We run wafer transfer chambers and pay for every repair and every hour of downtime. Each chamber needs a servo motor with gear reducer, mounted through its floor, to turn the wafer arm.

1. Quantity: 300 a year. Target cost: US$4,000 each, assembled and tested.
2. Arm and wafer weigh 3 kg, centred 400 mm from the axis. Torque: 20 N m rated, 60 N m peak. Top speed: 222 degrees a second. No end stops.
3. Play measured 400 mm from the axis: at most 0.2 mm.
4. High vacuum above the floor, air at 1 bar below. The seal must hold at standstill too, shed no particles, and leave no trapped air on the vacuum side.
5. The unit is lowered from inside the chamber, connectors fitted, through a 122 mm opening. It rests on the flat floor, which is 30 mm thick, and is held by four M8 on a 160 mm circle. Room: 200 mm diameter on the floor, 220 mm depth below it, 350 mm during service.
6. The arm's hub fits a 22 mm shaft with two flats, 60 degrees apart and 10.5 mm from the axis, and four M4 on a 14 mm circle. The shaft ends 40 mm above the floor; the hub takes the top 9 mm.
7. Our amplifier drives a 200 V, 100 W servo and reads a serial absolute encoder. Our cables fit a four-pin MS3102 receptacle, shell size 16, and a nine-pin D-sub.
8. Mass: 9 kg at most, so that one technician can lift it.
9. Motor and grease must be changeable from below with the chamber under vacuum. Overhaul no sooner than 10,000 running hours at rated torque.
10. A precision machine shop will build it. It cannot grind contoured profiles, and tooling money is limited to US$3,000.

**Design reasoning**

**What the arm and the vacuum ask**

1. **Load cases.** The arm tilts the output with 30 N × 0.4 m = 12 N m. Air pushes the unit up into the chamber: 0.1 MPa over the 134 mm mean seal diameter is 1.41 kN, or about 350 N on each M8. The reducer must carry 60 N m, and the play limit is 0.2/400 = 0.0005 rad.

2. **Stack.** From the top come the flange with the vacuum seal, the reducer, the motor adapter and the covered motor. The reducer's grease and all wiring stay in air. A 30 mm neck spans the floor, so both grease ports lie below it. The widest piece below the floor is the 119 mm neck ring, which passes the 122 mm opening.

**Connectors that must pass the hole**

3. **A flat side.** On a round cover the receptacle, which stands 18 mm out, would not pass the opening. The cover therefore has a flat wall 28 mm from the axis, and the receptacle ends at 46 mm.

4. **Motor off the axis.** The receptacle's solder cups reach in to 16 mm from the axis. A 40 mm motor on the axis would reach 20 mm and hit them. Moved back 24 mm, its near face lies 4 mm behind the axis, which leaves 20 mm for wires. A 60 mm motor in that place would reach beyond the cover's wall. A catalogue 100 W servo with a standard face also serves the price better than a special hollow motor.

**Reduction with almost no play**

5. **Cycloidal, not planetary.** Hardened gears whose flanks the shop cannot grind need about 0.04 mm of play. In a planetary last stage with planets at 25 mm radius, that gives 0.04/25 × 400 = 0.64 mm at the wafer, three times the limit. In a cycloidal stage the spur gears sit ahead of a 40-fold reduction. Their share is 0.04/14.4/40 × 400 = 0.03 mm from the crank gears and 0.06/13.2/81 × 400 = 0.02 mm from the motor gears.

6. **Ratio.** 33/27 × (1 + 40 × 36/18) = 99. Top speed is 37 rpm × 99 = 3,660 rpm of the motor's 5,000. At an assumed 75 % efficiency and 0.03 N m of drag, 20 N m asks 0.30 of the rated 0.32 N m, and 60 N m asks 0.84 of the 0.95 N m peak.

7. **Discs and pins.** Two 10 mm discs with 39 lobes orbit by 0.7 mm, half a turn apart, inside 40 pins of 4 mm on an 80 mm circle. The lobes lie a quarter pitch off the crank bores, so one disc turned over serves as the other.

8. **Hard steel as sold.** Sending discs out for hardening and profile grinding would work against the price. The discs are milled from 450 HB steel, and each pin groove takes a pin graded between 3.97 and 4.00 mm to make up its error. Estimated lobe pressure is 960 MPa at peak against about 1,150 allowed, still to be tested.

9. **Three cranks.** They run in needle bearings in the carrier and the hold flange. Three cranks strain each other if misplaced, so crank bores and eccentrics are held to 0.008 mm. The crank gears sit on hexagons that time them to the eccentrics.

10. **Main bearings.** Two 65 × 85 × 10 angular contact bearings stand 30.3 mm apart between centres. The arm's 12 N m makes a couple of about 400 N there. A ground shim preloads them by 0.02 mm.

11. **Output shaft.** It is 420 stainless. Its 60 mm foot is centred in the carrier's cup and held by six M5 at 24.1 mm radius. At 9 N m each they clamp with 9 kN, and at a friction of 0.15 they hold about 195 N m. That calls for class 12.9 screws. The weakest section is the 19 mm O-ring groove, with 45 MPa of shear at 60 N m.

**Holding a 0.1 mm gap around a turning shaft**

12. **Magnetic fluid seal.** A lip seal rubs and sheds particles, and a bellows cannot turn endlessly. Fourteen teeth on two 430 pole pieces each hold a ring of fluid: 14 × 15 kPa = 210 kPa against 100.

13. **A floating sleeve.** With the teeth running directly on the output shaft, the pilots between reducer and housing could put it 0.16 mm off centre, and the gap is 0.1 mm. The fluid therefore runs on a separate 420 sleeve in its own two bearings. The sleeve floats 0.2 mm on an O-ring round the shaft and is turned by a pin in the collar's slot. 304 spacers keep the flux out of the bearings.

14. **Ways out for trapped air.** The housing screws are bored through, and so is the hole under the drive pin. Plain clamped faces would still shut in the air between them and the O-rings. Grooves 2 mm wide and 0.5 mm deep therefore cross the flange's underside, the housing's seat, the origin ring and the bearing spacers. The lip over the upper bearing is notched, and the collar's slot runs out through its rim. The user's M8, arm screws and screws in the flange's top need vents as well.

15. **Floor seal.** A 129 × 5 O-ring sits in a dovetail under the flange, so it stays in while the unit is lowered.

**Making**

- Flange, seal housing, rings, collar and adapter: 6061, turned and milled. The housing's bearing bore and pilot are cut in one chucking.
- Case, carrier and hold flange: 42CrMo4, with ground seats. The pin holes are reamed in solid metal, then opened into grooves.
- Cranks and gears: 16MnCr5, carburised. Teeth are hobbed and shafts ground.
- Pole pieces: turned in one chucking, so that the teeth run true.
- Output shaft and sleeve: turned and ground. Spacers: parted from tube, ground and grooved.
- Cover: A356 sand casting; a pattern suits 300 a year and the tooling limit.
- Retainer and bottom plate: laser-cut 5052. Shim: laser-cut spring steel, ground to grade.
- Bought: motor with 17-bit absolute encoder, bearings, pins, seals, magnet, fluid, connectors and screws.

**Wiring**

Four 0.5 mm² wires run from the receptacle to the motor, and a shielded cable from the D-sub to the encoder. A separate lead earths the adapter. None of them moves in use.

**Assembly and service**

1. Build the reducer upside down: carrier, upper disc, cranks, lower disc, then the pins one by one.
2. Measure the bearing gap, choose the shim, screw on the hold flange, then press on and clip the crank gears.
3. Fit neck ring and output shaft, and bring the reducer to the flange.
4. Add centre shaft and adapter, and draw the stack together with six M5 × 70. Plug the adapter's hole for the service pin.
5. Fit the motor with its pinion and seal ring.
6. Pump in grease until it shows at the open outlet, then plug both ports.
7. Build and leak-test the vacuum seal on the bench, then lower it over the shaft.
8. Fit cover, plugs and earth lead, then origin ring and collar. Align the scribed lines and store the encoder offset. Turn the output against the service pin, write the angle read there on the label, and plug the hole again. Fit the bottom plate and press in the floor O-ring.

For service, bottom plate, plugs and earth lead come off first, then the cover, then the motor; the pinion draws the input seal out with it. The vacuum seal stays untouched. Both grease ports lie outside the cover.

A new motor's encoder needs its offset, and the scribed lines can't be seen from below. A service pin, 5 h6 and 140 mm long, takes their place; only its holes are in the model yet. A flat 0.3 mm deep along its top 8 mm lets the grease out of the hold flange's blind hole. Once the bottom plate is off, the old motor turns the output to 170° from the origin. The pin then goes up past the motor, through the adapter's plugged hole, into the hold flange. It enters no other hole: at its radius of 26.6 mm there are only 3 mm vents and 4 mm hexagon sockets. It stays in until the new motor, cover and plugs are on and the angle on the label is stored. Grease lost there is topped up at the inlet.

With 0.02 mm of play in each of its two holes, the pin can let the hold flange shift by 0.034 mm either way. Two readings could then differ by 0.067/26.6 × 400 = 1.0 mm at the wafer. At assembly and at service the motor therefore turns the output against the pin from the same side, held by the amplifier to 0.05 N m. That puts at most 0.05 × 99/0.0266 = 190 N on the pin.

If the old motor is dead, the new one makes the move, counted from the last logged position. The pin goes up only at standstill, as the crank gears sweep its path. The amplifier is switched off and discharged whenever plug or pin is handled, as the receptacle's solder cups beside them carry 200 V. While it is on, hands stay out of the cover.

**Check against the brief**

1. Price: not costed; quotes for pieces, assembly and test must be summed against US$4,000 before release. The catalogue motor, milled discs, graded pins and cast cover serve it; the 0.008 mm jig grinding works against it.
2. Arm load and torque: to be tested; calculated as in decisions 6 and 10. Rated torque is continuous only to 3,000/99 rpm, or 182 degrees a second; above that it is for short moves. Whether the arm's cycle keeps to that must be asked of the buyer. The motor's rating covers 20 N m only above 70 % efficiency; if tests show less, the ratio must rise. Speed of 222 degrees a second and endless turning: met.
3. Play: to be tested. The estimate is 0.12 mm for a matched set; remaining errors of lobes and grooves add to it. Discs, case and cranks must be replaced as a set.
4. Vacuum, turning and at standstill: to be tested with helium. Trapped air: not yet met, and to be tested by pumping down; the unit's own screw holes are vented, and grooves open the clamped faces on the vacuum side of the O-rings. The corner behind the upper bearing's inner ring stays shut, with about 4 mm³ of air; that misses the brief until a notch across the sleeve's shoulder opens it. About 0.8 cm³ more lies between the rings of fluid, half of it in the magnet's bore, and can burst into the chamber at pump-down; the buyer must say what burst the chamber bears. Particles: to be tested, as the seal's upper bearing runs on the vacuum side in vacuum grease.
5. Fixing: met, with four M8 holes on a 160 mm circle. Room: met, with 180 mm on the floor, 200 mm below it, about 320 mm while the cover is drawn off past the service pin, 334 mm while that pin goes in upright, and 119 mm through the opening.
6. Arm: fit met, with the shaft end at 40 mm and 9 mm free. Hub joint at 60 N m: not shown, and to be tested; the four M4, if of class 10.9, hold only 4 × 5.7 kN × 0.15 × 7 mm = 24 N m by friction, vented stainless ones less, and the flats must take the rest. How the hub grips them is a question to the buyer, and the joint must be worked out from the answer.
7. Amplifier and cables: met in voltage, power and connectors; the encoder's serial protocol is to be tested, and must be known from the buyer before the motor is ordered.
8. Mass: met at an estimated 7.7 kg.
9. Service under vacuum: met for grease. The motor can be changed without a window, as the service pin gives the new encoder its offset from below. How closely the offset repeats is to be tested: the pin's play alone could shift the wafer by 1.0 mm, and the push to one side has to take that out. If the old motor is dead and its last position is lost as well, the hole must be felt for with the pin. Overhaul interval: to be tested; estimated at 12,000 h for the crank bearings. The lives of disc bearings, output oil seal and magnetic fluid are still to be worked out.
10. Grinding: met; no contour is ground. Tooling: not costed; it is mainly the cover's pattern and core box, which must be quoted against the US$3,000.

design.py (build123d, millimetres) builds the pieces and their assembly, and ends with product, the parts list, where each made piece names the folder of its shop programs. Its other words: bodies: what moves as one, the first standing still; joins: how the copies of a body hold; joints: a tree, each at 0 in the pose drawn; loops: pins that close a linkage; couples: gears, screws, belts and cables; cables: drawn only; order: each copy with the way it comes from, and how far; show: about six seconds of the product at work; stands: false if it is held, hung or bolted down; mounted: what a wall, door or bench holds; part_of: the larger machine; in_place: wound, tied or threaded where it sits; yearly: how many are made in a year; spec: the ratings, loads, sizes and flows of such a product; turn: leaves its place by turning; drives: what moves each axis; tools: tool points with their payload; tolerances: datums, sizes and fits that matter, by piece. Part 1 of 3:

FILE: design.py
"""Single-axis vacuum rotary drive: servo motor, spur stage and two-stage cycloidal reducer (99 : 1 in all), and a hollow-shaft magnetic fluid feedthrough."""

from math import acos, atan2, cos, hypot, pi, radians, sin, sqrt, tan

from build123d import *


# ---------------------------------------------------------------- standards and fits
PITCH = {3: 0.5, 4: 0.7, 5: 0.8, 6: 1.0, 8: 1.25}  # ISO metric coarse
TAP_DRILL = {3: 2.5, 4: 3.3, 5: 4.2, 6: 5.0, 8: 6.8}
CLEARANCE = {3: 3.4, 4: 4.5, 5: 5.5, 8: 9.0}
CAP_HEAD = {3: (5.5, 2.5), 4: (7, 3), 5: (8.5, 4)}  # ISO 4762: head, key
PAN_HEAD = {3: (5.6, 2.4), 4: (8, 3.1), 5: (9.5, 3.7)}  # ISO 7045: head, height
DRILL_POINT = 140
MOUTH = 0.3  # chamfer at the mouth of a hole
EDGE = 0.5  # chamfer of turned edges and lead-ins
PILOT_PLAY, FREE_PLAY = 0.04, 0.1  # comes off a spigot; the smaller where gears or poles are centred by it
CLOSE_PLAY = 0.015  # g5 under a ring that must slide, and under the output shaft's foot
JOURNAL_PRESS, MAIN_JOURNAL_PRESS, MAIN_JOURNAL_PLAY = 0.005, 0.01, 0.005  # k5 under the small bearings and the upper main one, h5 under the lower
CUP_PRESS, MAIN_PRESS = 0.02, 0.02  # N6 seats of the needle cups, M6 of the main bearings
END_FLOAT = 0.3  # of the centre shaft: each of its bearings has one ring tight and one free to slide
SCRIBE_DEPTH = 0.4  # 90 degree origin lines
VENT_W, VENT_DEPTH = 2, 0.5  # grooves that let the air out from behind clamped faces on the vacuum side
DOWN, UP = -1, 1

# ---------------------------------------------------------------- heights above the floor
Z_PLATE = PAN_HEAD[5][1]  # in use it hangs by its flange; on the bench it rests on four screw heads
Z_MOTOR = 80  # motor's mounting face
Z_BAND = 107
Z_CASE = 128
Z_CARRIER = 147  # top of the room for the discs
Z_NECK_RING = 160
Z_NECK = 170
Z_TOP = 224
Z_RINGS = 223.5
Z_SHAFT_END = 240

# ---------------------------------------------------------------- bearings and seals: bore, outside, width
SHAFT_BEARING = (30, 42, 7)  # 6806
MAIN_BEARING = (65, 85, 10)  # 71813
CRANK_BEARING = (8, 12, 8)  # HK0808, C 2.7 kN, C0 2.75 kN: 660 N at the peak torque; the six last 12000 h at the rated torque and full speed
NEEDLE_BEARING = (12, 16, 10)  # HK1210
TIP_BEARING = (8, 16, 5)  # 688
CENTRE_BEARING = (6, 15, 5)  # 696
OUTPUT_SEAL, SEAL_NOSE_D, SEAL_NOSE_L = (70, 90, 10), 65.8, 5.5  # with its lead-in, DIN 3760
INPUT_SEAL = (8, 22, 7)
FLANGE_O_RING, HOUSING_O_RING, POLE_O_RING = (129, 5), (57, 2), (39.5, 1.5)  # bore, cord; squeezed 20, 25 and 17 %
SHAFT_O_RING, CASE_O_RING, MOTOR_O_RING = (19, 2.5), (90, 2), (25, 2)  # squeezed 20, 25 and 25 %
O_GROOVE_W = 2.8  # for a cord of 2

# ---------------------------------------------------------------- flange with its neck
FLANGE_D, FLANGE_T, NECK_D = 180, 24, 116
FLANGE_H = Z_TOP - Z_NECK
NECK_H = FLANGE_H - FLANGE_T
FIXING_CIRCLE, FIXING_BORE, FIXING_DEPTH = 160, 14, 13  # four M8 hold the unit in the chamber's floor
JACK_ANGLE = -35
LOCATORS, LOCATOR_D, LOCATOR_DEPTH = [(0, 76.5), (-4, -82)], 9, 5
KEY_SEAT, KEY_SEAT_D, KEY_SEAT_DEPTH = (0, -47.5), 11, 7
BRACKET_HOLES, BRACKET_TAP, BRACKET_MOUTH = [(-22, -43), (22, -43), (0, -69.5)], 6, 0.6
SEAT_TAP = 8  # M5 under the locators, M3 under the key seat
FLANGE_GROOVE_W, FLANGE_GROOVE_DEPTH, DOVETAIL_ANGLE = 9, 4, 60  # its mouth, 4.4 wide, keeps the cord of 5 in
FLANGE_GROOVE_R, DOVETAIL_ENTRY_D = sum(FLANGE_O_RING) / 2, 8.5  # the cutter goes in by a hole
NECK_ROOM_D, NECK_ROOM_H = 84, 16
PILOT_D, PILOT_DEPTH = 95, 4  # centres neck, neck ring and case on each other
STACK_CIRCLE, STACK_BOLTS, STACK_BOLT_L, STACK_TAP = 103, 6, 70, 14  # M5 from the adapter up into the neck

# ---------------------------------------------------------------- feedthrough
HOUSING_D, HOUSING_GAP, HOUSING_HEAD = 89, 0.4, 17.5
HOUSING_H = Z_RINGS - Z_NECK
HOUSING_SEAT = HOUSING_H - HOUSING_HEAD
HOUSING_BODY_D = 60
HOUSING_GROOVE_Z = 27
HOUSING_CIRCLE, HOUSING_BORE, HOUSING_BORE_DEPTH, HOUSING_TAP = 75, 9, 11, 11.5
HOUSING_SCREW_L, SCREW_VENT_D = 16, 1.5  # the screws are bored through, so that their blind holes keep no air in the vacuum
HOUSING_JACK_ANGLE, HOUSING_JACK_TAP, HOUSING_JACK_MOUTH = 60, 10, 0.4
LIP_D, LIP_T, LIP_Z = 38.5, 1.5, 38  # touches the bearing's outer ring only
SPACER_T, MAGNET_T, MAGNET_BORE = 1.6, 4, 32
POLE_TEETH, POLE_PITCH, POLE_LAND, POLE_GROOVE_DEPTH, FLUID_GAP = 7, 1, 0.4, 0.6, 0.1  # 14 stages of 15 kPa
POLE_T = (POLE_TEETH - 1) * POLE_PITCH + POLE_LAND
POLE_O_GROOVE_W = 2.1
STACK_H = 2 * (SHAFT_BEARING[2] + SPACER_T + POLE_T) + MAGNET_T
FLUID_FOOT, FLUID_RISE = 0.6, 0.3  # a ring of fluid: its width on the sleeve, and how far it wets the flanks of its tooth
WAVE_D, WAVE_BORE, WAVE_T, WAVE_H = 41.6, 35, 0.5, 2  # 4 high when free: 75 N, and 55 to 95 N over the tolerances of the stack
HOUSING_FOOT = LIP_Z - STACK_H - WAVE_H
RETAINER_D, RETAINER_BORE, RETAINER_T, RETAINER_CIRCLE, RETAINER_TAP = 58, 34, 2, 51, 7
RING_D, RING_GAP, RING_T = 55, 0.6, 8.5
RING_CIRCLE, RING_BORE, RING_BORE_DEPTH = 45, 7.5, 6.5
RING_KEY_ANGLE, RING_KEY_DEPTH = 24, 4.5  # a fifth screw lets the ring go on in one position only
RING_HOLE_D, RING_SPIGOT_D, RING_SPIGOT_H = 22.5, 34, 2  # it is centred in the sleeve, clear of the shaft
POSE = -21
COLLAR_D, COLLAR_T, COLLAR_SCREW_Z, COLLAR_SCREW_ANGLES = 34, 7.5, 3.2, (92, 212)
DRIVE_PIN_D, DRIVE_PIN_L, DRIVE_PIN_DEPTH, DRIVE_PIN_R, DRIVE_PIN_ANGLE = 3, 8, 5, 14, 152  # by it the collar turns ring and sleeve
DRIVE_PIN_VENT_D = DRIVE_PIN_D - 0.2  # the reamer's pilot hole runs right through, and keeps no air under the pin
DRIVE_SLOT_W, DRIVE_SLOT_DEPTH, DRIVE_SLOT_END = 3.05, 3.5, 18  # out through the collar's rim: it vents the room above the shaft's O-ring
Z_SLEEVE = Z_NECK + HOUSING_FOOT
SLEEVE_L = Z_RINGS - RING_T - Z_SLEEVE
SLEEVE_BORE, SLEEVE_FLOAT, SLEEVE_NOSE = 23, 0.4, 1.5  # it may lie 0.2 off the shaft's axis; the four pilots between them allow 0.16
SLEEVE_FLANGE_D, SLEEVE_FLANGE_T, SLEEVE_SHOULDER_D = 54, 5, 33
SLEEVE_TRACK_D, SLEEVE_SEAT_D = SHAFT_BEARING[0] - CLOSE_PLAY, SHAFT_BEARING[0] + JOURNAL_PRESS
SLEEVE_SHOULDER_Z = LIP_Z - HOUSING_FOOT
SLEEVE_SEAT_Z = SLEEVE_SHOULDER_Z - SHAFT_BEARING[2]

# ---------------------------------------------------------------- output shaft
Z_SHAFT = 158  # its foot stands on the carrier
SHAFT_L = Z_SHAFT_END - Z_SHAFT
SHAFT_END_D, SHAFT_FLAT, SHAFT_FLAT_ANGLES = 22, 10.5, (53, 113)
SHAFT_END_CIRCLE, SHAFT_END_ANGLE, SHAFT_END_TAP, SHAFT_END_MOUTH = 14, 11, 8, 0.2
CENTRE_HOLE_D = 4.5
SHAFT_FLAT_Z = Z_RINGS - Z_SHAFT
SHAFT_BODY_D, SHAFT_BODY_L, SHAFT_GROOVE_Z, SHAFT_GROOVE_W = SLEEVE_BORE - SLEEVE_FLOAT, 54, 46, 3.4
SHAFT_FOOT_D, SHAFT_FOOT_T, SHAFT_FOOT_BORE, SHAFT_FOOT_BORE_DEPTH, SHAFT_FOOT_TAP = 60, 8, 9, 5.2, 10.5
SHAFT_SCREW, SHAFT_DOWEL = (23.5, 5.5), (17.5, 0)  # a pair of M5 over each pillar: at 9 N m each, the six hold 200 N m by friction
SHAFT_DOWEL_HOLE_D = 5.1  # the pilot centres the foot, and the dowel only clocks it

# ---------------------------------------------------------------- reducer
# Discs, case and cranks are measured and matched in sets. Each groove takes the grade of pin that makes up its error, up to 0.03.
PINS, PIN_CIRCLE, PIN_D, PIN_L, PIN_PLAY = 40, 80, 4, 19.8, 0.002
LOBES = PINS - 1
THROW = 0.7
LOBE_SHIFT = 0.05  # the lobes fit a pin circle of this much less radius: no play on the flanks that drive, 0.014 at tips and roots
LOBE_PHASE = 90 / LOBES  # a quarter pitch off the crank bores: turned over, the disc serves as its own partner
DISC_T, DISC_GAP, DISC_BORE = NEEDLE_BEARING[2], 0.1, 18
ROOM_H = 2 * DISC_T + 3 * DISC_GAP
Z_ROOM = Z_CARRIER - ROOM_H
MODULE, PRESSURE_ANGLE, BACKLASH, TOOTH_LEAD_IN = 0.8, 20, 0.02, 0.6
PINION_BACKLASH = 0.04  # the motor's pinion is thinned more than the other gears: the motor's pilot sets its place
SUN_TEETH, CRANK_TEETH, PINION_TEETH, TRANSFER_TEETH = 18, 36, 27, 33
REDUCER_RATIO = 1 + PINS * CRANK_TEETH / SUN_TEETH
CRANK_R = MODULE * (SUN_TEETH + CRANK_TEETH) / 2
CARRIER_ANGLE = 90  # of the first crank
PILLAR_R, WINDOW_ROOM = 5, 1
PILLAR_FOOT, PILLAR_SCREW, PILLAR_DOWEL = (19, 0), (26, 5.5), (26, -5.5)  # along and across a pillar's own radius
PILLAR_SEAT = (24, 0)  # between the holes: here the hold flange bears on a pillar
PILLAR_JACK, PILLAR_TAP = (28.5, 0), 10  # M4 screws in the hold flange push it off the pillars
DOWEL_D, DOWEL_L, DOWEL_FIT, DOWEL_SLIP = 5, 16, 0.01, 0.015  # m6: tight in the carrier's H7, a push fit in the 5.015 H7 of the hold flange
GROUND_POSITION, REAMED_POSITION = 0.01, 0.015  # zones of the two dowel holes that bring the crank seats of carrier and hold flange into line
CRANK_POSITION = 0.008  # zone of the jig-ground crank bores in carrier, hold flange and discs, and of the eccentrics: the three cranks must not strain each other
JOURNAL_POSITION = 0.008  # zone of both main journals, from the same datums as the crank bores: the discs must orbit about the middle of the pins
DOWEL_PROUD, DOWEL_ROOM, DOWEL_VENT_D = 5.5, 0.5, 3  # each is shut in under a vent hole
CARRIER_H, CARRIER_T, CARRIER_RELIEF_D, CARRIER_RELIEF = 23.5, Z_SHAFT - Z_CARRIER, 24, 0.5
WASHER_D, WASHER_T, WASHER_SEAT_D, WASHER_SEAT_DEPTH = 14, 1, 14.2, 1.1  # DIN 988: the cranks float 0.2 between them
SEAT_D, SEAT_DEPTH, SEAT_RELIEF_D = CRANK_BEARING[1] - CUP_PRESS, 9.3, 10  # for the cranks' needle cups
CENTRE_JOURNAL_D = CENTRE_BEARING[0] + JOURNAL_PRESS
MAIN_JOURNAL_D, HOLD_JOURNAL_D = MAIN_BEARING[0] + MAIN_JOURNAL_PRESS, MAIN_BEARING[0] - MAIN_JOURNAL_PLAY
SHIM_BORE, SHIM_D, SHIM_GAP, PRELOAD = 65.2, 70, 0.5, 0.02  # bearings that are under their width widen the gap, up to 0.8
HOLD_T, HOLD_SEAT_L, HOLD_BORE, TIP_SEAT_DEPTH = 13, MAIN_BEARING[2] + SHIM_GAP, 13.6, 6
Z_HOLD = Z_ROOM - HOLD_T
CRANK_CORE_D, CRANK_CAM_L, CRANK_JOURNAL_L = 10, 9.5, 9
NEEDLE_OVER, NEEDLE_PLAY = 0.02, 0.001  # pressed in, a drawn cup is F8 under its needles; the cranks are ground to that size
JOURNAL_D, CAM_D = (bearing[0] + NEEDLE_OVER - NEEDLE_PLAY for bearing in (CRANK_BEARING, NEEDLE_BEARING))
CRANK_HEX, CRANK_HEX_D, HEX_PRESS, CRANK_TIP_D, CRANK_TIP_L = 6.5, 7.4, 0.02, 6, 2
CRANK_GEAR_T, CRANK_GEAR_TOP = 5, -HOLD_T - 0.5
CLIP_GROOVE, CLIP_GROOVE_W, CLIP_D, CLIP_T = 5, 0.75, 11, 0.7  # DIN 6799
CASE_D, CASE_STEP_D, CASE_STEP_H = 114, 111, 6
CASE_SPIGOT_D, CASE_GROOVE_Z = 93, -7.5
CASE_H = Z_NECK_RING - Z_CASE
CASE_LAND_D = 79.2  # inside the pin circle, so that the grooves keep the pins
PORT_D, PORT_PITCH, PORT_TAP, PORT_POINT = 8, 1, 9.5, 118  # grease ports, M8 x 1
INLET_ANGLE, Z_INLET, INLET_D = 168, 113, 4  # in the band, into the room of the crank gears
OUTLET_ANGLE, Z_OUTLET, OUTLET_D, OUTLET_R = INLET_ANGLE + 180, 148, 3, 45.5  # in the case, from above the upper main bearing
LABEL_ARC, LABEL_H, LABEL_T, Z_LABEL = 65, 12, 0.15, 140
NECK_RING_D, NECK_RING_T = 119, Z_NECK - Z_NECK_RING
NECK_RING_SPIGOTS, SEAL_SEAT, SEAL_LIP_D = (2.5, 3.5), 10.3, 82
NOTCH_ANGLE, NOTCH_W, NOTCH_DEPTH, NOTCH_R = 138, 5, 2, 54  # to prise the joint open

# ---------------------------------------------------------------- centre shaft, transfer gears, motor, adapter but for the band
MOTOR_Y = MODULE * (PINION_TEETH + TRANSFER_TEETH) / 2
MOTOR_FRAME, MOTOR_L, MOTOR_FLANGE_T = 40, 68.5, 5
MOTOR_PILOT_D, MOTOR_PILOT_H, MOTOR_CIRCLE, MOTOR_TAP = 30, 2.5, 46, 8.5  # the usual face of a 40 mm servo
MOTOR_SHAFT_D, MOTOR_SHAFT_L = 8, 25
MOTOR_SOCKETS_Z, SOCKET_W, SOCKET_L, SOCKET_H, PLUG_L = (-20, -54), 9, 12, 14, 8  # power, encoder
KEY_W, KEY_L, KEY_SHAFT_DEPTH, KEY_HUB_DEPTH = 3, 10, 1.8, 1.4  # DIN 6885 A; servo makers cut a 3 mm keyway in this shaft
TRANSFER_HUB_D, TRANSFER_HUB_L, TRANSFER_T, GEAR_PLAY = 16, 6, 6, 0.01
TRANSFER_L = TRANSFER_HUB_L + TRANSFER_T
Z_TRANSFER = Z_MOTOR + MOTOR_SHAFT_L - TRANSFER_L
Z_KEY = Z_TRANSFER + TRANSFER_L / 2
BAND_D, BAND_H = 118, Z_CASE - Z_BAND
ADAPTER_H = Z_CASE - Z_MOTOR
ADAPTER_SPIGOT_D, ADAPTER_SPIGOT_H = 104, 6
BAND_RELIEF = 0.2  # the cover seats on the spigot's end, where its screws are, and its rim stays clear of the band
ADAPTER_PILOT_DEPTH, ADAPTER_ROOM_D, ADAPTER_ROOM_Z = 12, 78, 25
BOSS_W, BOSS_FRONT, BOSS_BACK, BOSS_CORNER = 48, -20, 46, 12
BOSS_H = ADAPTER_H - BAND_H - ADAPTER_SPIGOT_H
POCKET_D, POCKET_W, POCKET_Z, CENTRE_RELIEF_D, CENTRE_RELIEF = 30, 26, 12, 12, 1
MOTOR_SEAT_DEPTH, MOTOR_RECESS, PINION_WAY_D, WEEP_W = 3.5, 11, 25, 3
SEAL_RING_D, SEAL_RING_L, SEAL_RING_LIP_D, SEAL_RING_LIP_T, SEAL_RING_NOTCH, RING_LEAD_IN = 28, 8.3, 12, 1, 0.6, 0.8
SEAL_RING_SEAT = SEAL_RING_L - SEAL_RING_LIP_T
SEAL_RING_GROOVE_Z = (SEAL_RING_L - O_GROOVE_W) / 2
STACK_BORE, STACK_BORE_Z = 9.5, 32.5
LOCK_PIN_D, LOCK_DEPTH, LOCK_TURN, LOCK_BOSS_D = 5, 7, 170, 14  # H7 holes for the service pin, which holds the output this far from its origin
EARTH_POINT, EARTH_TAP, TERMINAL_T, TERMINAL_L, TERMINAL_BARREL_D = (17, -6), 8.5, 0.8, 12, 3.4
EARTH_WASHER_D, EARTH_WASHER_BORE, EARTH_WASHER_T = 7.6, 4.1, 0.9  # DIN 127 B
Z_CENTRE = Z_MOTOR + POCKET_Z - CENTRE_BEARING[2]
CENTRE_GEAR_D, CENTRE_SHOULDER_D, CENTRE_COLLAR_D, SUN_T = 9, 12, 10, 6
CENTRE_TIP_D, CENTRE_TIP_SEAT_D = TIP_BEARING[0] - GEAR_PLAY, TIP_BEARING[1] - JOURNAL_PRESS  # this bearing stays in the hold flange, behind the crank gears
SUN_Z = Z_ROOM + CRANK_GEAR_TOP - SUN_T - Z_CENTRE
CENTRE_L = Z_HOLD + TIP_SEAT_DEPTH - Z_CENTRE
CENTRE_TIP_Z = CENTRE_L - TIP_BEARING[2] - END_FLOAT

# ---------------------------------------------------------------- cover and connectors
PLATE_T = 2
Z_COVER = Z_PLATE + PLATE_T
COVER_H = Z_BAND - Z_COVER
COVER_D, COVER_TAPER, COVER_TOP_T, COVER_FLAT, COVER_CORNER = 117, 2, 11, -28, 6
COVER_BODY_H = COVER_H - COVER_TOP_T
COVER_FOOT_D = COVER_D - 2 * COVER_BODY_H * tan(radians(COVER_TAPER))
COVER_WALL, COVER_PANEL_T = 4, 5
COVER_OPENING_D, COVER_OPENING_W, COVER_FILLET = 101, 64, 2
COVER_CIRCLE, COVER_SCREW_ANGLES, COVER_TAP, SPOT_D, SPOT_DEPTH = 92, (-13, 30, 150, 193), 9, 9, 1
FEET, FOOT_BOSS_D, FOOT_BOSS_H, FOOT_TAP = [(0, 51), (-36, 36), (-44, -23), (44, -23)], 10, 18, 12
PANEL_X, Z_POWER, Z_ENCODER = -10, 54, 24
POWER_FLANGE, POWER_FLANGE_T, POWER_PITCH, POWER_CUTOUT = 32.5, 2, 24.6, 23  # MS3102, shell size 16
POWER_SHELL_D, POWER_SHELL_L, POWER_BACK_L, POWER_PIN_PITCH = 25.4, 16, 12, 6
DSUB_FLANGE, DSUB_FLANGE_T, DSUB_PITCH, DSUB_BACK_L = (30.8, 12.5), 0.8, 25, 9  # D-sub, shell size E
DSUB_CUTOUT, DSUB_CUTOUT_R = (20, 11.4), 2.5


# ---------------------------------------------------------------- patterns
def polar(r, angle, centre=(0, 0)):
    return centre[0] + r * cos(radians(angle)), centre[1] + r * sin(radians(angle))


def on_circle(d, count, start=0, centre=(0, 0)):
    return [polar(d / 2, start + 360 * k / count, centre) for k in range(count)]


def turned_by(point, angle):
    return polar(point[1], angle + 90, polar(point[0], angle))


def on_pillars(point):
    return [turned_by(point, angle) for angle in PILLAR_ANGLES]


PILLAR_ANGLES = (60, 180, 300)
PILLAR_HOLES = on_pillars(PILLAR_FOOT) + on_pillars(PILLAR_SCREW)
PILLAR_DOWELS = on_pillars(PILLAR_DOWEL)[:2]  # so the hold flange goes on in one position only
LOCK_HOLE = on_pillars(PILLAR_DOWEL)[2]  # in the hold flange, where the third pillar has no dowel
LOCK_PLACE = turned_by(LOCK_HOLE, CARRIER_ANGLE - POSE + LOCK_TURN)  # in the adapter, clear of motor and wires
SHAFT_SCREWS = on_pillars(SHAFT_SCREW) + on_pillars((SHAFT_SCREW[0], -SHAFT_SCREW[1]))
SHAFT_DOWELS = on_pillars(SHAFT_DOWEL)[:1]
FOOT_SCREWS, FOOT_DOWELS = ([turned_by(point, CARRIER_ANGLE - POSE) for point in points] for points in (SHAFT_SCREWS, SHAFT_DOWELS))
DRIVE_PIN = polar(DRIVE_PIN_R, DRIVE_PIN_ANGLE - POSE)
CRANKS = on_circle(2 * CRANK_R, 3)
PIN_HOLES = on_circle(PIN_CIRCLE, PINS)
FIXING_HOLES = on_circle(FIXING_CIRCLE, 4, 45)
JACK_HOLES = on_circle(FIXING_CIRCLE, 2, JACK_ANGLE)
STACK_HOLES = on_circle(STACK_CIRCLE, STACK_BOLTS)
HOUSING_HOLES = on_circle(HOUSING_CIRCLE, 4, 45)
HOUSING_JACK_HOLES = on_circle(HOUSING_CIRCLE, 2, HOUSING_JACK_ANGLE)
RETAINER_HOLES = on_circle(RETAINER_CIRCLE, 4, 45)
RING_HOLES = on_circle(RING_CIRCLE, 4, 45)
RING_KEY_HOLE = polar(RING_CIRCLE / 2, RING_KEY_ANGLE)
SHAFT_END_HOLES = on_circle(SHAFT_END_CIRCLE, 4, SHAFT_END_ANGLE)
MOTOR_HOLES = on_circle(MOTOR_CIRCLE, 4, 45, (0, MOTOR_Y))
COVER_HOLES = [polar(COVER_CIRCLE / 2, angle) for angle in COVER_SCREW_ANGLES]
POWER_HOLES = on_circle(POWER_PITCH * sqrt(2), 4, 45)
POWER_PINS = on_circle(POWER_PIN_PITCH * sqrt(2), 4, 45)
DSUB_HOLES = on_circle(DSUB_PITCH, 2)


def at(points, z):
    return Locations(*[(x, y, z) for x, y in points])


def radial(r, angle, z):
    """A place on a round face, with its z pointing outward."""
    return Plane((*polar(r, angle), z), x_dir=(0, 0, 1), z_dir=(*polar(1, angle), 0)).location


def on_panel(z):
    """A place on the cover's flat wall, with its z pointing outward."""
    return Plane((PANEL_X, COVER_FLAT, z), x_dir=(1, 0, 0), z_dir=(0, -1, 0)).location


# ---------------------------------------------------------------- sketches and features that many pieces share
def chamfered(rows):
    """Rows are the corners of a turned section: (diameter, z), or (diameter, z, chamfer)."""
    points = []
    for k, (d, z, *chamfer_size) in enumerate(rows):
        if not chamfer_size:
            points.append((d, z))
            continue
        for d2, z2, *_ in (rows[k - 1], rows[(k + 1) % len(rows)]):
            share = chamfer_size[0] / hypot((d2 - d) / 2, z2 - z)
            points.append((d + (d2 - d) * share, z + (z2 - z) * share))
    return points


def half_section(rows):
    with BuildSketch(Plane.XZ) as sketch:
        Polygon(*[(d / 2, z) for d, z in chamfered(rows)], align=None)
    return sketch.sketch


def ring_rows(bore, d, height, inner=0.0, outer=0.0):
    return [(x, z, c) if c else (x, z) for x, z, c in [(bore, 0, inner), (d, 0, outer), (d, height, outer), (bore, height, inner)]]


def hole(rows, way):
    """Cuts a hole of these (diameter, depth) steps at the current places."""
    section = Face(Wire.make_polygon([(d / 2, 0, way * depth) for d, depth in [(0, 0), *rows]]))
    add(Solid.revolve(section, 360, Axis.Z), mode=Mode.SUBTRACT)


def mouth_rows(d, mouth):
    return [(d + 2 * mouth, 0), (d, mouth)] if mouth else [(d, 0)]


def point_rows(d, depth, angle=DRILL_POINT):
    return [(d, depth), (0, depth + d / 2 / tan(radians(angle / 2)))]


def plain_hole(d, depth, way=DOWN, mouth=MOUTH):
    hole([*mouth_rows(d, mouth), (d, depth), (0, depth)], way)


def drilled_depth(size, depth):
    return depth + 3 * PITCH[size]


def tapped_hole(size, depth, way=DOWN, mouth=MOUTH):
    hole([*mouth_rows(size, mouth), (size, depth), (TAP_DRILL[size], depth), *point_rows(TAP_DRILL[size], drilled_depth(size, depth))], way)


def counterbored_hole(size, bore, bore_depth, depth):
    hole([*mouth_rows(bore, MOUTH), (bore, bore_depth), (CLEARANCE[size], bore_depth), (CLEARANCE[size], depth), (0, depth)], DOWN)


def dowel_hole(d, depth, way):
    hole([*mouth_rows(d, MOUTH), (d, depth), (d - 0.2, depth), *point_rows(d - 0.2, depth + 1)], way)


def dowel_socket(d, thickness, way):
    depth = DOWEL_PROUD + DOWEL_ROOM
    hole([*mouth_rows(d, MOUTH), (d, depth), (DOWEL_D - 0.2, depth), (DOWEL_D - 0.2, depth + 0.6), (DOWEL_VENT_D, depth + 0.6), (DOWEL_VENT_D, thickness), (0, thickness)], way)


def grease_port():
    core = PORT_D - PORT_PITCH
    hole([(PORT_D, 0), (PORT_D, PORT_TAP), (core, PORT_TAP), *point_rows(core, PORT_TAP + 2 * PORT_PITCH, PORT_POINT)], DOWN)


def crank_seat(way):
    plain_hole(WASHER_SEAT_D, WASHER_SEAT_DEPTH, way)
    hole([(SEAT_D + 2 * MOUTH, 0), (SEAT_D + 2 * MOUTH, WASHER_SEAT_DEPTH), (SEAT_D, WASHER_SEAT_DEPTH + MOUTH), (SEAT_D, SEAT_DEPTH), (0, SEAT_DEPTH)], way)


def o_ring_groove(ring, z, width=O_GROOVE_W):
    """The section of an outside groove."""
    return half_section([(ring[0], z), (ring[0] + 2 * ring[1], z), (ring[0] + 2 * ring[1], z + width), (ring[0], z + width)])


def origin_line(z):
    """The section of the line that is engraved along +x."""
    with BuildSketch(Plane.YZ) as sketch:
        Polygon((-SCRIBE_DEPTH, z), (0, z - SCRIBE_DEPTH), (SCRIBE_DEPTH, z), align=None)
    return sketch.sketch


def vent_grooves(inner_r, outer_r, z, count=4):
    """The outlines of radial grooves across a clamped face. Four of them run through the screw holes on 45 degrees."""
    with BuildSketch(Plane.XY.offset(z)) as sketch:
        with PolarLocations((inner_r + outer_r) / 2, count, 45):
            SlotOverall(outer_r - inner_r, VENT_W)
    return sketch.sketch


def gear_outline(teeth, z, backlash=BACKLASH):
    """An involute spur gear with a tooth on +x."""
    pitch_r = MODULE * teeth / 2
    base_r, root_r, tip_r = pitch_r * cos(radians(PRESSURE_ANGLE)), pitch_r - 1.25 * MODULE, pitch_r + MODULE
    involute = lambda r: tan(acos(base_r / r)) - acos(base_r / r)
    half_angle = lambda r: (pi * MODULE / 2 - backlash) / (2 * pitch_r) + involute(pitch_r) - involute(max(r, base_r))
    flank = lambda r, side: (r * cos(half_angle(r)), side * r * sin(half_angle(r)))
    with BuildSketch() as tooth:
        with BuildLine():
            for side in (-1, 1):
                Line(flank(root_r - 0.2, side), flank(base_r, side))
                ThreePointArc(flank(base_r, side), flank(pitch_r, side), flank(tip_r, side))
            ThreePointArc(flank(tip_r, -1), (tip_r, 0), flank(tip_r, 1))
            Line(flank(root_r - 0.2, -1), flank(root_r - 0.2, 1))
        make_face()
    with BuildSketch(Plane.XY.offset(z)) as sketch:
        Circle(root_r)
        with PolarLocations(0, teeth):
            add(tooth.sketch)
    return sketch.sketch


def tooth_lead_in(teeth, z):
    """The section that is turned off the upper ends of teeth that slide into mesh."""
    tip_d = MODULE * (teeth + 2)
    return half_section([(tip_d - 2 * TOOTH_LEAD_IN, z), (tip_d + 2, z - TOOTH_LEAD_IN - 1), (tip_d + 2, z)])


def pillar_outlines(r):
    """The carrier's three pillars, or with a larger radius the windows that they pass through."""
    with BuildSketch() as pillar:
        Polygon(PILLAR_FOOT, PILLAR_DOWEL, PILLAR_SCREW, align=None)
        offset(amount=r)
    with BuildSketch() as sketch:
        with PolarLocations(0, len(PILLAR_ANGLES), PILLAR_ANGLES[0]):
            add(pillar.sketch)
    return sketch.sketch


def lobe_point(share, outward=0.0):
    """A point of the disc's flank, by its share of a lobe from the first valley: the trochoid of the pins' centres, less a pin's radius."""
    t, r = 2 * pi * share / LOBES, PIN_CIRCLE / 2 - LOBE_SHIFT
    normal = atan2(r * sin(t) - THROW * PINS * sin(PINS * t), r * cos(t) - THROW * PINS * cos(PINS * t))
    inward = PIN_D / 2 - LOBE_SHIFT * sqrt(1 - (THROW * PINS / r) ** 2) - outward
    point = (r * cos(t) - THROW * cos(PINS * t) - inward * cos(normal), r * sin(t) - THROW * sin(PINS * t) - inward * sin(normal))
    return turned_by(point, LOBE_PHASE)


def cover_outline(d, flat, corner, z):
    with BuildSketch(Plane.XY.offset(z)) as sketch:
        Circle(d / 2)
        with Locations((0, flat)):
            Rectangle(2 * d, d, align=(Align.CENTER, Align.MAX), mode=Mode.SUBTRACT)
        fillet(sketch.vertices().group_by(Axis.Y)[0], corner)
    return sketch.sketch


def cover_d(z):
    return COVER_FOOT_D + 2 * z * tan(radians(COVER_TAPER))


# ---------------------------------------------------------------- made pieces: flange and feedthrough
FLANGE_SECTION = [
    (HOUSING_D + HOUSING_GAP, FLANGE_H, EDGE), (FLANGE_D, FLANGE_H, 1), (FLANGE_D, NECK_H, EDGE), (NECK_D, NECK_H), (NECK_D, 0, EDGE),
    (PILOT_D, 0, EDGE), (PILOT_D, PILOT_DEPTH), (NECK_ROOM_D, PILOT_DEPTH), (NECK_ROOM_D, NECK_ROOM_H),
    (HOUSING_BODY_D, NECK_ROOM_H), (HOUSING_BODY_D, HOUSING_SEAT, 1), (HOUSING_D + HOUSING_GAP, HOUSING_SEAT)]


def make_flange():
    with BuildPart() as flange:
        revolve(half_section(FLANGE_SECTION), Axis.Z)
        with BuildSketch(Plane.XZ):  # dovetail groove for the O-ring that seals on the chamber
            with Locations((FLANGE_GROOVE_R, NECK_H + FLANGE_GROOVE_DEPTH / 2)):
                Trapezoid(FLANGE_GROOVE_W, FLANGE_GROOVE_DEPTH, DOVETAIL_ANGLE, rotation=180)
        revolve(axis=Axis.Z, mode=Mode.SUBTRACT)
        with Locations((0, FLANGE_GROOVE_R, NECK_H)):
            plain_hole(DOVETAIL_ENTRY_D, FLANGE_GROOVE_DEPTH, UP, mouth=0)
        with at(FIXING_HOLES, FLANGE_H):
            counterbored_hole(8, FIXING_BORE, FIXING_DEPTH, FLANGE_T)
        with at(FIXING_HOLES, NECK_H):  # the mouths on the underside are chamfered too
            plain_hole(CLEARANCE[8], FLANGE_T - FIXING_DEPTH, UP)
        for z, way in ((FLANGE_H, DOWN), (NECK_H, UP)):
            with at(JACK_HOLES, z):
                plain_hole(8, FLANGE_T / 2, way)
        with at(LOCATORS, FLANGE_H):
            plain_hole(LOCATOR_D, LOCATOR_DEPTH, mouth=1)
        with at(LOCATORS, FLANGE_H - LOCATOR_DEPTH):
            tapped_hole(5, SEAT_TAP)
        with at([KEY_SEAT], FLANGE_H):
            plain_hole(KEY_SEAT_D, KEY_SEAT_DEPTH, mouth=1)
        with at([KEY_SEAT], FLANGE_H - KEY_SEAT_DEPTH):
            tapped_hole(3, SEAT_TAP, mouth=BRACKET_MOUTH)
        with at(BRACKET_HOLES, FLANGE_H):
            tapped_hole(3, BRACKET_TAP, mouth=BRACKET_MOUTH)
        with at(HOUSING_HOLES, HOUSING_SEAT):
            tapped_hole(5, HOUSING_TAP)
        with at(STACK_HOLES, 0):
            tapped_hole(5, STACK_TAP, UP)
        extrude(origin_line(FLANGE_H), FLANGE_D / 2, dir=(1, 0, 0), mode=Mode.SUBTRACT)
        # from the O-ring's groove outward; one of the eight opens the cutter's entry
        extrude(vent_grooves(FLANGE_GROOVE_R, FLANGE_D / 2 + VENT_W, NECK_H, 8), VENT_DEPTH, dir=(0, 0, 1), mode=Mode.SUBTRACT)
    return flange.part


HOUSING_SECTION = [
    (RING_D + RING_GAP, HOUSING_H, EDGE), (HOUSING_D, HOUSING_H, EDGE), (HOUSING_D, HOUSING_SEAT, EDGE),
    (HOUSING_BODY_D - FREE_PLAY, HOUSING_SEAT), (HOUSING_BODY_D - FREE_PLAY, HOUSING_FOOT, 1),
    (SHAFT_BEARING[1], HOUSING_FOOT, 0.8), (SHAFT_BEARING[1], LIP_Z), (LIP_D, LIP_Z), (LIP_D, LIP_Z + LIP_T), (RING_D + RING_GAP, LIP_Z + LIP_T)]


def make_seal_housing():
    with BuildPart() as housing:
        revolve(half_section(HOUSING_SECTION), Axis.Z)
        revolve(o_ring_groove(HOUSING_O_RING, HOUSING_GROOVE_Z), Axis.Z, mode=Mode.SUBTRACT)
        with at(HOUSING_HOLES, HOUSING_H):
            counterbored_hole(5, HOUSING_BORE, HOUSING_BORE_DEPTH, HOUSING_HEAD)
        with at(HOUSING_JACK_HOLES, HOUSING_H):
            plain_hole(4, HOUSING_HEAD, mouth=HOUSING_JACK_MOUTH)
        with at(HOUSING_JACK_HOLES, HOUSING_SEAT):
            plain_hole(CLEARANCE[4], HOUSING_HEAD - HOUSING_JACK_TAP, UP, mouth=0)
        with at([KEY_SEAT], HOUSING_H):
            plain_hole(KEY_SEAT_D, KEY_SEAT_DEPTH - (Z_TOP - Z_RINGS), mouth=EDGE)
        with at(RETAINER_HOLES, HOUSING_FOOT):
            tapped_hole(3, RETAINER_TAP, UP)
        extrude(origin_line(HOUSING_H), HOUSING_D / 2, dir=(1, 0, 0), mode=Mode.SUBTRACT)
        extrude(vent_grooves(HOUSING_BODY_D / 2, HOUSING_D / 2 + VENT_W, HOUSING_SEAT), VENT_DEPTH, dir=(0, 0, 1), mode=Mode.SUBTRACT)
        # notches right through the lip, milled from above, open the corner over the bearing
        extrude(vent_grooves(LIP_D / 2 - VENT_W, SHAFT_BEARING[1] / 2 - 0.1, LIP_Z), LIP_T, dir=(0, 0, 1), mode=Mode.SUBTRACT)
    return housing.part


RING_SECTION = [(RING_HOLE_D, -RING_SPIGOT_H, MOUTH), (RING_SPIGOT_D - PILOT_PLAY, -RING_SPIGOT_H, EDGE), (RING_SPIGOT_D - PILOT_PLAY, 0),
                (RING_D, 0, EDGE), (RING_D, RING_T, EDGE), (RING_HOLE_D, RING_T, MOUTH)]


def make_origin_ring():
    with BuildPart() as ring:
        revolve(half_section(RING_SECTION), Axis.Z)
        with at(RING_HOLES, RING_T):
            counterbored_hole(4, RING_BORE, RING_BORE_DEPTH, RING_T)
        with at([RING_KEY_HOLE], RING_T):
            counterbored_hole(4, RING_BORE, RING_KEY_DEPTH, RING_T)
        with at([DRIVE_PIN], RING_T):
            plain_hole(DRIVE_PIN_D, DRIVE_PIN_DEPTH)
            plain_hole(DRIVE_PIN_VENT_D, RING_T + RING_SPIGOT_H, mouth=0)
        extrude(origin_line(RING_T), RING_D / 2, dir=(1, 0, 0), mode=Mode.SUBTRACT)
        extrude(vent_grooves(RING_SPIGOT_D / 2, RING_D / 2 + VENT_W, 0), VENT_DEPTH, dir=(0, 0, 1), mode=Mode.SUBTRACT)
    return ring.part


COLLAR_SECTION = ring_rows(SHAFT_END_D, COLLAR_D, COLLAR_T, EDGE, MOUTH)


def make_collar():
    """One of its set screws bears on a flat of the shaft. The slot turns the seal's sleeve and leaves it free to float."""
    with BuildPart() as collar:
        revolve(half_section(COLLAR_SECTION), Axis.Z)
        with Locations(*[radial(COLLAR_D / 2, angle, COLLAR_SCREW_Z) for angle in COLLAR_SCREW_ANGLES]):
            plain_hole(4, COLLAR_D / 2, mouth=EDGE)
        with BuildSketch():
            SlotCenterPoint(polar(SHAFT_END_D / 2, DRIVE_PIN_ANGLE), polar(DRIVE_SLOT_END, DRIVE_PIN_ANGLE), DRIVE_SLOT_W)
        extrude(amount=DRIVE_SLOT_DEPTH, mode=Mode.SUBTRACT)
    return collar.part


SHAFT_SECTION = [
    (0, SHAFT_L), (SHAFT_END_D - PILOT_PLAY, SHAFT_L, EDGE), (SHAFT_END_D - PILOT_PLAY, SHAFT_BODY_L + 1), (SHAFT_BODY_D, SHAFT_BODY_L),
    (SHAFT_BODY_D, SHAFT_FOOT_T, 1), (SHAFT_FOOT_D - CLOSE_PLAY, SHAFT_FOOT_T, MOUTH), (SHAFT_FOOT_D - CLOSE_PLAY, 0, 0.8), (0, 0)]


def make_output_shaft():
    """Piloted, dowelled and screwed to the carrier: the reducer's main bearings carry the arm."""
    with BuildPart() as shaft:
        revolve(half_section(SHAFT_SECTION), Axis.Z)
        revolve(o_ring_groove(SHAFT_O_RING, SHAFT_GROOVE_Z, SHAFT_GROOVE_W), Axis.Z, mode=Mode.SUBTRACT)
        with BuildSketch(Plane.XY.offset(SHAFT_FLAT_Z)):  # flats for the set screws of the collar and of the arm's hub
            with Locations(*[Location((*polar(SHAFT_FLAT, angle), 0), angle) for angle in SHAFT_FLAT_ANGLES]):
                Rectangle(2, SHAFT_FLAT, align=(Align.MIN, Align.CENTER))
        extrude(amount=SHAFT_L - SHAFT_FLAT_Z, mode=Mode.SUBTRACT)
        with at(SHAFT_END_HOLES, SHAFT_L):
            tapped_hole(4, SHAFT_END_TAP, mouth=SHAFT_END_MOUTH)
        with at(FOOT_SCREWS, SHAFT_FOOT_T):
            counterbored_hole(5, SHAFT_FOOT_BORE, SHAFT_FOOT_BORE_DEPTH, SHAFT_FOOT_T)
        with at(FOOT_DOWELS, 0):
            dowel_socket(SHAFT_DOWEL_HOLE_D, SHAFT_FOOT_T, UP)
        for z, way in ((SHAFT_L, DOWN), (0, UP)):
            with Locations((0, 0, z)):
                hole([(CENTRE_HOLE_D, 0), (0, CENTRE_HOLE_D / 2 / tan(radians(30)))], way)
    return shaft.part


SLEEVE_SOCKET_Z = SLEEVE_L - RING_SPIGOT_H - 0.2
SLEEVE_SECTION = [
    (SLEEVE_BORE + 1.2, 0), (SLEEVE_TRACK_D - 1, 0), (SLEEVE_TRACK_D, SLEEVE_NOSE), (SLEEVE_TRACK_D, SLEEVE_SEAT_Z), (SLEEVE_SEAT_D, SLEEVE_SEAT_Z),
    (SLEEVE_SEAT_D, SLEEVE_SHOULDER_Z), (SLEEVE_SHOULDER_D, SLEEVE_SHOULDER_Z), (SLEEVE_SHOULDER_D, SLEEVE_L - SLEEVE_FLANGE_T),
    (SLEEVE_FLANGE_D, SLEEVE_L - SLEEVE_FLANGE_T, MOUTH), (SLEEVE_FLANGE_D, SLEEVE_L, MOUTH), (RING_SPIGOT_D, SLEEVE_L, MOUTH),
    (RING_SPIGOT_D, SLEEVE_SOCKET_Z), (SLEEVE_BORE, SLEEVE_SOCKET_Z, MOUTH), (SLEEVE_BORE, SLEEVE_NOSE)]


def make_seal_sleeve():
    """Magnetic stainless steel: it closes the seal's flux. Nothing but its smooth nose and track passes through the fluid"""
    with BuildPart() as sleeve:
        revolve(half_section(SLEEVE_SECTION), Axis.Z)
        with at([*RING_HOLES, RING_KEY_HOLE], SLEEVE_L):
            plain_hole(4, SLEEVE_FLANGE_T)
    return sleeve.part


POLE_SECTION = [(SHAFT_BEARING[0] + 2 * FLUID_GAP, 0), (SHAFT_BEARING[1] - PILOT_PLAY, 0, MOUTH),
                (SHAFT_BEARING[1] - PILOT_PLAY, POLE_T, MOUTH), (SHAFT_BEARING[0] + 2 * FLUID_GAP, POLE_T)]
POLE_GROOVES_Z = [POLE_LAND + k * POLE_PITCH for k in range(POLE_TEETH - 1)]
POLE_GROOVE_D = POLE_SECTION[0][0] + 2 * POLE_GROOVE_DEPTH


def make_pole_piece():
    """A ring of magnetic fluid closes the gap at each tooth."""
    with BuildPart() as pole:
        revolve(half_section(POLE_SECTION), Axis.Z)
        with Locations(*[(0, 0, z) for z in POLE_GROOVES_Z]):
            plain_hole(POLE_GROOVE_D, POLE_PITCH - POLE_LAND, UP, mouth=0)
        revolve(o_ring_groove(POLE_O_RING, (POLE_T - POLE_O_GROOVE_W) / 2, POLE_O_GROOVE_W), Axis.Z, mode=Mode.SUBTRACT)
    return pole.part


SPACER_SECTION = [(LIP_D, 0), (SHAFT_BEARING[1] - 0.1, 0), (SHAFT_BEARING[1] - 0.1, SPACER_T, MOUTH), (LIP_D, SPACER_T)]


def make_bearing_spacer():
    """Not magnetic, so that the flux stays out of the bearings."""
    with BuildPart() as spacer:
        revolve(half_section(SPACER_SECTION), Axis.Z)
        extrude(vent_grooves(LIP_D / 2 - VENT_W, SHAFT_BEARING[1] / 2 + VENT_W, 0), VENT_DEPTH, dir=(0, 0, 1), mode=Mode.SUBTRACT)
    return spacer.part


def make_bearing_retainer():
    with BuildPart() as retainer:
        with BuildSketch():
            Circle(RETAINER_D / 2)
            Circle(RETAINER_BORE / 2, mode=Mode.SUBTRACT)
            with Locations(*RETAINER_HOLES):
                Circle(CLEARANCE[3] / 2, mode=Mode.SUBTRACT)
        extrude(amount=RETAINER_T)
    return retainer.part


# ---------------------------------------------------------------- made pieces: reducer
NECK_RING_SECTION = [
    (SEAL_LIP_D, NECK_RING_T + NECK_RING_SPIGOTS[1]), (PILOT_D - FREE_PLAY, NECK_RING_T + NECK_RING_SPIGOTS[1], EDGE), (PILOT_D - FREE_PLAY, NECK_RING_T),
    (NECK_RING_D, NECK_RING_T, 1), (NECK_RING_D, 0, EDGE), (PILOT_D - FREE_PLAY, 0), (PILOT_D - FREE_PLAY, -NECK_RING_SPIGOTS[0], EDGE),
    (OUTPUT_SEAL[1], -NECK_RING_SPIGOTS[0], 0.8), (OUTPUT_SEAL[1], SEAL_SEAT), (SEAL_LIP_D, SEAL_SEAT)]


def make_neck_ring():
    with BuildPart() as ring:
        revolve(half_section(NECK_RING_SECTION), Axis.Z)
        with at(STACK_HOLES, NECK_RING_T):
            plain_hole(CLEARANCE[5], NECK_RING_T, mouth=0)
        with BuildSketch(Plane.XY.offset(NECK_RING_T)):
            SlotCenterPoint(polar(NECK_RING_D / 2, NOTCH_ANGLE), polar(NOTCH_R, NOTCH_ANGLE), NOTCH_W)
        extrude(amount=-NOTCH_DEPTH, mode=Mode.SUBTRACT)
    return ring.part


LAND_Z = (Z_ROOM - Z_CASE, Z_CARRIER - Z_CASE)
CASE_FOOT, CASE_MOUTH = LAND_Z[0] - MAIN_BEARING[2], LAND_Z[1] + MAIN_BEARING[2]
CASE_SEAT_D = MAIN_BEARING[1] - MAIN_PRESS
CASE_SECTION = [
    (CASE_LAND_D, LAND_Z[1]), (CASE_SEAT_D, LAND_Z[1]), (CASE_SEAT_D, CASE_MOUTH, EDGE), (PILOT_D, CASE_MOUTH), (PILOT_D, CASE_H, MOUTH),
    (CASE_STEP_D, CASE_H, MOUTH), (CASE_STEP_D, CASE_H - CASE_STEP_H), (CASE_D, CASE_H - CASE_STEP_H, EDGE), (CASE_D, 0, EDGE),
    (CASE_SPIGOT_D - PILOT_PLAY, 0), (CASE_SPIGOT_D - PILOT_PLAY, CASE_FOOT, 1), (CASE_SEAT_D, CASE_FOOT, EDGE), (CASE_SEAT_D, LAND_Z[0]), (CASE_LAND_D, LAND_Z[0])]


def make_reducer_case():
    with BuildPart() as case:
        revolve(half_section(CASE_SECTION), Axis.Z)
        revolve(o_ring_groove(CASE_O_RING, CASE_GROOVE_Z), Axis.Z, mode=Mode.SUBTRACT)
        with at(PIN_HOLES, LAND_Z[0]):
            plain_hole(PIN_D + PIN_PLAY, ROOM_H, UP)
        with at(STACK_HOLES, CASE_H):
            plain_hole(CLEARANCE[5], CASE_H, mouth=0)
        with Locations(radial(CASE_D / 2, OUTLET_ANGLE, Z_OUTLET - Z_CASE)):
            grease_port()
        with at([polar(OUTLET_R, OUTLET_ANGLE)], CASE_MOUTH):
            hole([(OUTLET_D, 0), *point_rows(OUTLET_D, CASE_MOUTH + Z_CASE - Z_OUTLET)], DOWN)
    return case.part


CARRIER_SECTION = [
    (0, CARRIER_T - CARRIER_RELIEF), (CARRIER_RELIEF_D, CARRIER_T - CARRIER_RELIEF), (CARRIER_RELIEF_D, CARRIER_T),
    (SHAFT_FOOT_D, CARRIER_T), (SHAFT_FOOT_D, CARRIER_H, EDGE), (SEAL_NOSE_D, CARRIER_H), (OUTPUT_SEAL[0], CARRIER_H - SEAL_NOSE_L),
    (OUTPUT_SEAL[0], MAIN_BEARING[2]), (MAIN_JOURNAL_D, MAIN_BEARING[2]), (MAIN_JOURNAL_D, 0, EDGE), (0, 0)]


def make_carrier():
    """The output of the reducer. The oil seal runs on its rim, and the output shaft's foot stands in its cup."""
    with BuildPart() as carrier:
        revolve(half_section(CARRIER_SECTION), Axis.Z)
        extrude(pillar_outlines(PILLAR_R), ROOM_H, dir=(0, 0, -1))
        with at(CRANKS, 0):
            crank_seat(UP)
        with at(PILLAR_HOLES, -ROOM_H):
            tapped_hole(5, PILLAR_TAP, UP)
        with at(PILLAR_DOWELS, -ROOM_H):
            dowel_hole(DOWEL_D, DOWEL_L - DOWEL_PROUD, UP)
        with at(SHAFT_SCREWS, CARRIER_T):
            tapped_hole(5, SHAFT_FOOT_TAP)
        with at(SHAFT_DOWELS, CARRIER_T):
            dowel_hole(DOWEL_D, DOWEL_L - DOWEL_PROUD, DOWN)
    return carrier.part


HOLD_SECTION = [
    (HOLD_BORE, 0), (HOLD_JOURNAL_D, 0, EDGE), (HOLD_JOURNAL_D, -HOLD_SEAT_L), (SHIM_D, -HOLD_SEAT_L), (SHIM_D, -HOLD_T, EDGE),
    (CENTRE_TIP_SEAT_D, -HOLD_T, MOUTH), (CENTRE_TIP_SEAT_D, TIP_SEAT_DEPTH - HOLD_T), (HOLD_BORE, TIP_SEAT_DEPTH - HOLD_T)]


def make_hold_flange():
    """The carrier's second plate. It slides into the lower main bearing and onto the dowels, and is screwed down on the pillars."""
    with BuildPart() as flange:
        revolve(half_section(HOLD_SECTION), Axis.Z)
        with at(CRANKS, 0):
            crank_seat(DOWN)
            plain_hole(SEAT_RELIEF_D, HOLD_T, mouth=0)
        with at(PILLAR_HOLES, 0):
            plain_hole(CLEARANCE[5], HOLD_T)
        with at(PILLAR_DOWELS, 0):
            dowel_socket(DOWEL_D + DOWEL_SLIP, HOLD_T, DOWN)
        with at([LOCK_HOLE], -HOLD_T):  # for the service pin
            dowel_hole(LOCK_PIN_D, LOCK_DEPTH, UP)
        with at(on_pillars(PILLAR_JACK), 0):
            plain_hole(4, HOLD_T, mouth=0)
    return flange.part

def make_preload_shim():
    """Ground in steps of 0.01. The one that is 0.02 over the measured gap preloads the main bearings."""
    with BuildPart() as shim:
        revolve(half_section(ring_rows(SHIM_BORE, SHIM_D, SHIM_GAP + PRELOAD)), Axis.Z)
    return shim.part


def lobe_outline(outward, z):
    shares = [(1 - cos(pi * k / 30)) / 2 for k in range(31)]
    with BuildSketch(Plane.XY.offset(z)) as sketch:
        with BuildLine():
            for lobe in range(LOBES):
                Spline(*[lobe_point(lobe + share, outward) for share in shares])
        make_face()
    return sketch.sketch


def make_cycloid_disc():
    """The lobes bear 620 MPa at the rated torque and 960 at the peak; 450 HB takes 1150 without pitting."""
    with BuildPart() as disc:
        loft([lobe_outline(-MOUTH, 0), lobe_outline(0, MOUTH), lobe_outline(0, DISC_T - MOUTH), lobe_outline(-MOUTH, DISC_T)], ruled=True)
        extrude(pillar_outlines(PILLAR_R + WINDOW_ROOM), DISC_T, dir=(0, 0, 1), mode=Mode.SUBTRACT)
        plain_hole(DISC_BORE, DISC_T, UP, mouth=0)
        for z, way in ((DISC_T, DOWN), (0, UP)):
            with at(CRANKS, z):
                plain_hole(NEEDLE_BEARING[1] - CUP_PRESS, DISC_T / 2, way)
    return disc.part


CRANK_GEAR_Z = CRANK_GEAR_TOP - CRANK_GEAR_T
CRANK_ENDS = (CRANK_GEAR_Z - CRANK_TIP_L, ROOM_H + CRANK_JOURNAL_L)
CRANK_CAMS = [(-THROW, 0, CRANK_CAM_L), (THROW, ROOM_H, ROOM_H - CRANK_CAM_L)]  # x of the centre, z of the outer and the inner face
CRANK_SECTION = [
    (0, CRANK_ENDS[1]), (JOURNAL_D, CRANK_ENDS[1], EDGE), (JOURNAL_D, ROOM_H - CRANK_CAM_L), (CRANK_CORE_D, ROOM_H - CRANK_CAM_L),
    (CRANK_CORE_D, CRANK_CAM_L), (JOURNAL_D, CRANK_CAM_L), (JOURNAL_D, CRANK_GEAR_TOP, 0.2), (CRANK_HEX_D, CRANK_GEAR_TOP), (CRANK_HEX_D, CRANK_GEAR_Z, 0.6),
    (CLIP_GROOVE, CRANK_GEAR_Z), (CLIP_GROOVE, CRANK_GEAR_Z - CLIP_GROOVE_W), (CRANK_TIP_D, CRANK_GEAR_Z - CLIP_GROOVE_W), (CRANK_TIP_D, CRANK_ENDS[0], MOUTH), (0, CRANK_ENDS[0])]


def make_crankshaft():
    """The gear is pressed onto the hexagon, which times it to the eccentrics."""
    with BuildPart() as crank:
        revolve(half_section(CRANK_SECTION), Axis.Z)
        for x, outer, inner in CRANK_CAMS:
            with Locations((x, 0, 0)):
                add(revolve(half_section([(0, outer), (CAM_D, outer, EDGE), (CAM_D, inner), (0, inner)]), Axis.Z, mode=Mode.PRIVATE))
        with BuildSketch(Plane.XY.offset(CRANK_GEAR_Z)):
            Circle(CRANK_HEX_D)
            RegularPolygon((CRANK_HEX + HEX_PRESS) / 2, 6, major_radius=False, mode=Mode.SUBTRACT)
        extrude(amount=CRANK_GEAR_T, mode=Mode.SUBTRACT)
    return crank.part


def make_crank_gear():
    with BuildPart() as gear:
        extrude(gear_outline(CRANK_TEETH, 0), CRANK_GEAR_T)
        with BuildSketch():
            RegularPolygon(CRANK_HEX / 2, 6, major_radius=False)
        extrude(amount=CRANK_GEAR_T, mode=Mode.SUBTRACT)
    return gear.part


CENTRE_SEAT_Z = Z_TRANSFER + TRANSFER_L - Z_CENTRE
CENTRE_SECTION = [
    (0, CENTRE_L), (CENTRE_TIP_D, CENTRE_L, EDGE), (CENTRE_TIP_D, CENTRE_TIP_Z), (CENTRE_COLLAR_D, CENTRE_TIP_Z), (CENTRE_COLLAR_D, SUN_Z), (CENTRE_SHOULDER_D, SUN_Z),
    (CENTRE_SHOULDER_D, CENTRE_SEAT_Z), (CENTRE_GEAR_D - GEAR_PLAY, CENTRE_SEAT_Z), (CENTRE_GEAR_D - GEAR_PLAY, CENTRE_BEARING[2], EDGE),
    (CENTRE_JOURNAL_D, CENTRE_BEARING[2]), (CENTRE_JOURNAL_D, 0, MOUTH), (0, 0)]


def keyway(d, z):
    """The floor of a closed keyway on +x, for a key of DIN 6885 A."""
    with BuildSketch(Plane.YZ.offset(d / 2 - KEY_SHAFT_DEPTH)) as sketch:
        with Locations((0, z)):
            SlotOverall(KEY_L, KEY_W, rotation=90)
    return sketch.sketch


def make_centre_shaft():
    """Its pinion drives the three crank gears."""
    with BuildPart() as shaft:
        revolve(half_section(CENTRE_SECTION), Axis.Z)
        extrude(gear_outline(SUN_TEETH, SUN_Z), SUN_T)
        revolve(tooth_lead_in(SUN_TEETH, SUN_Z + SUN_T), Axis.Z, mode=Mode.SUBTRACT)
        extrude(keyway(CENTRE_GEAR_D, Z_KEY - Z_CENTRE), KEY_W, mode=Mode.SUBTRACT)
    return shaft.part
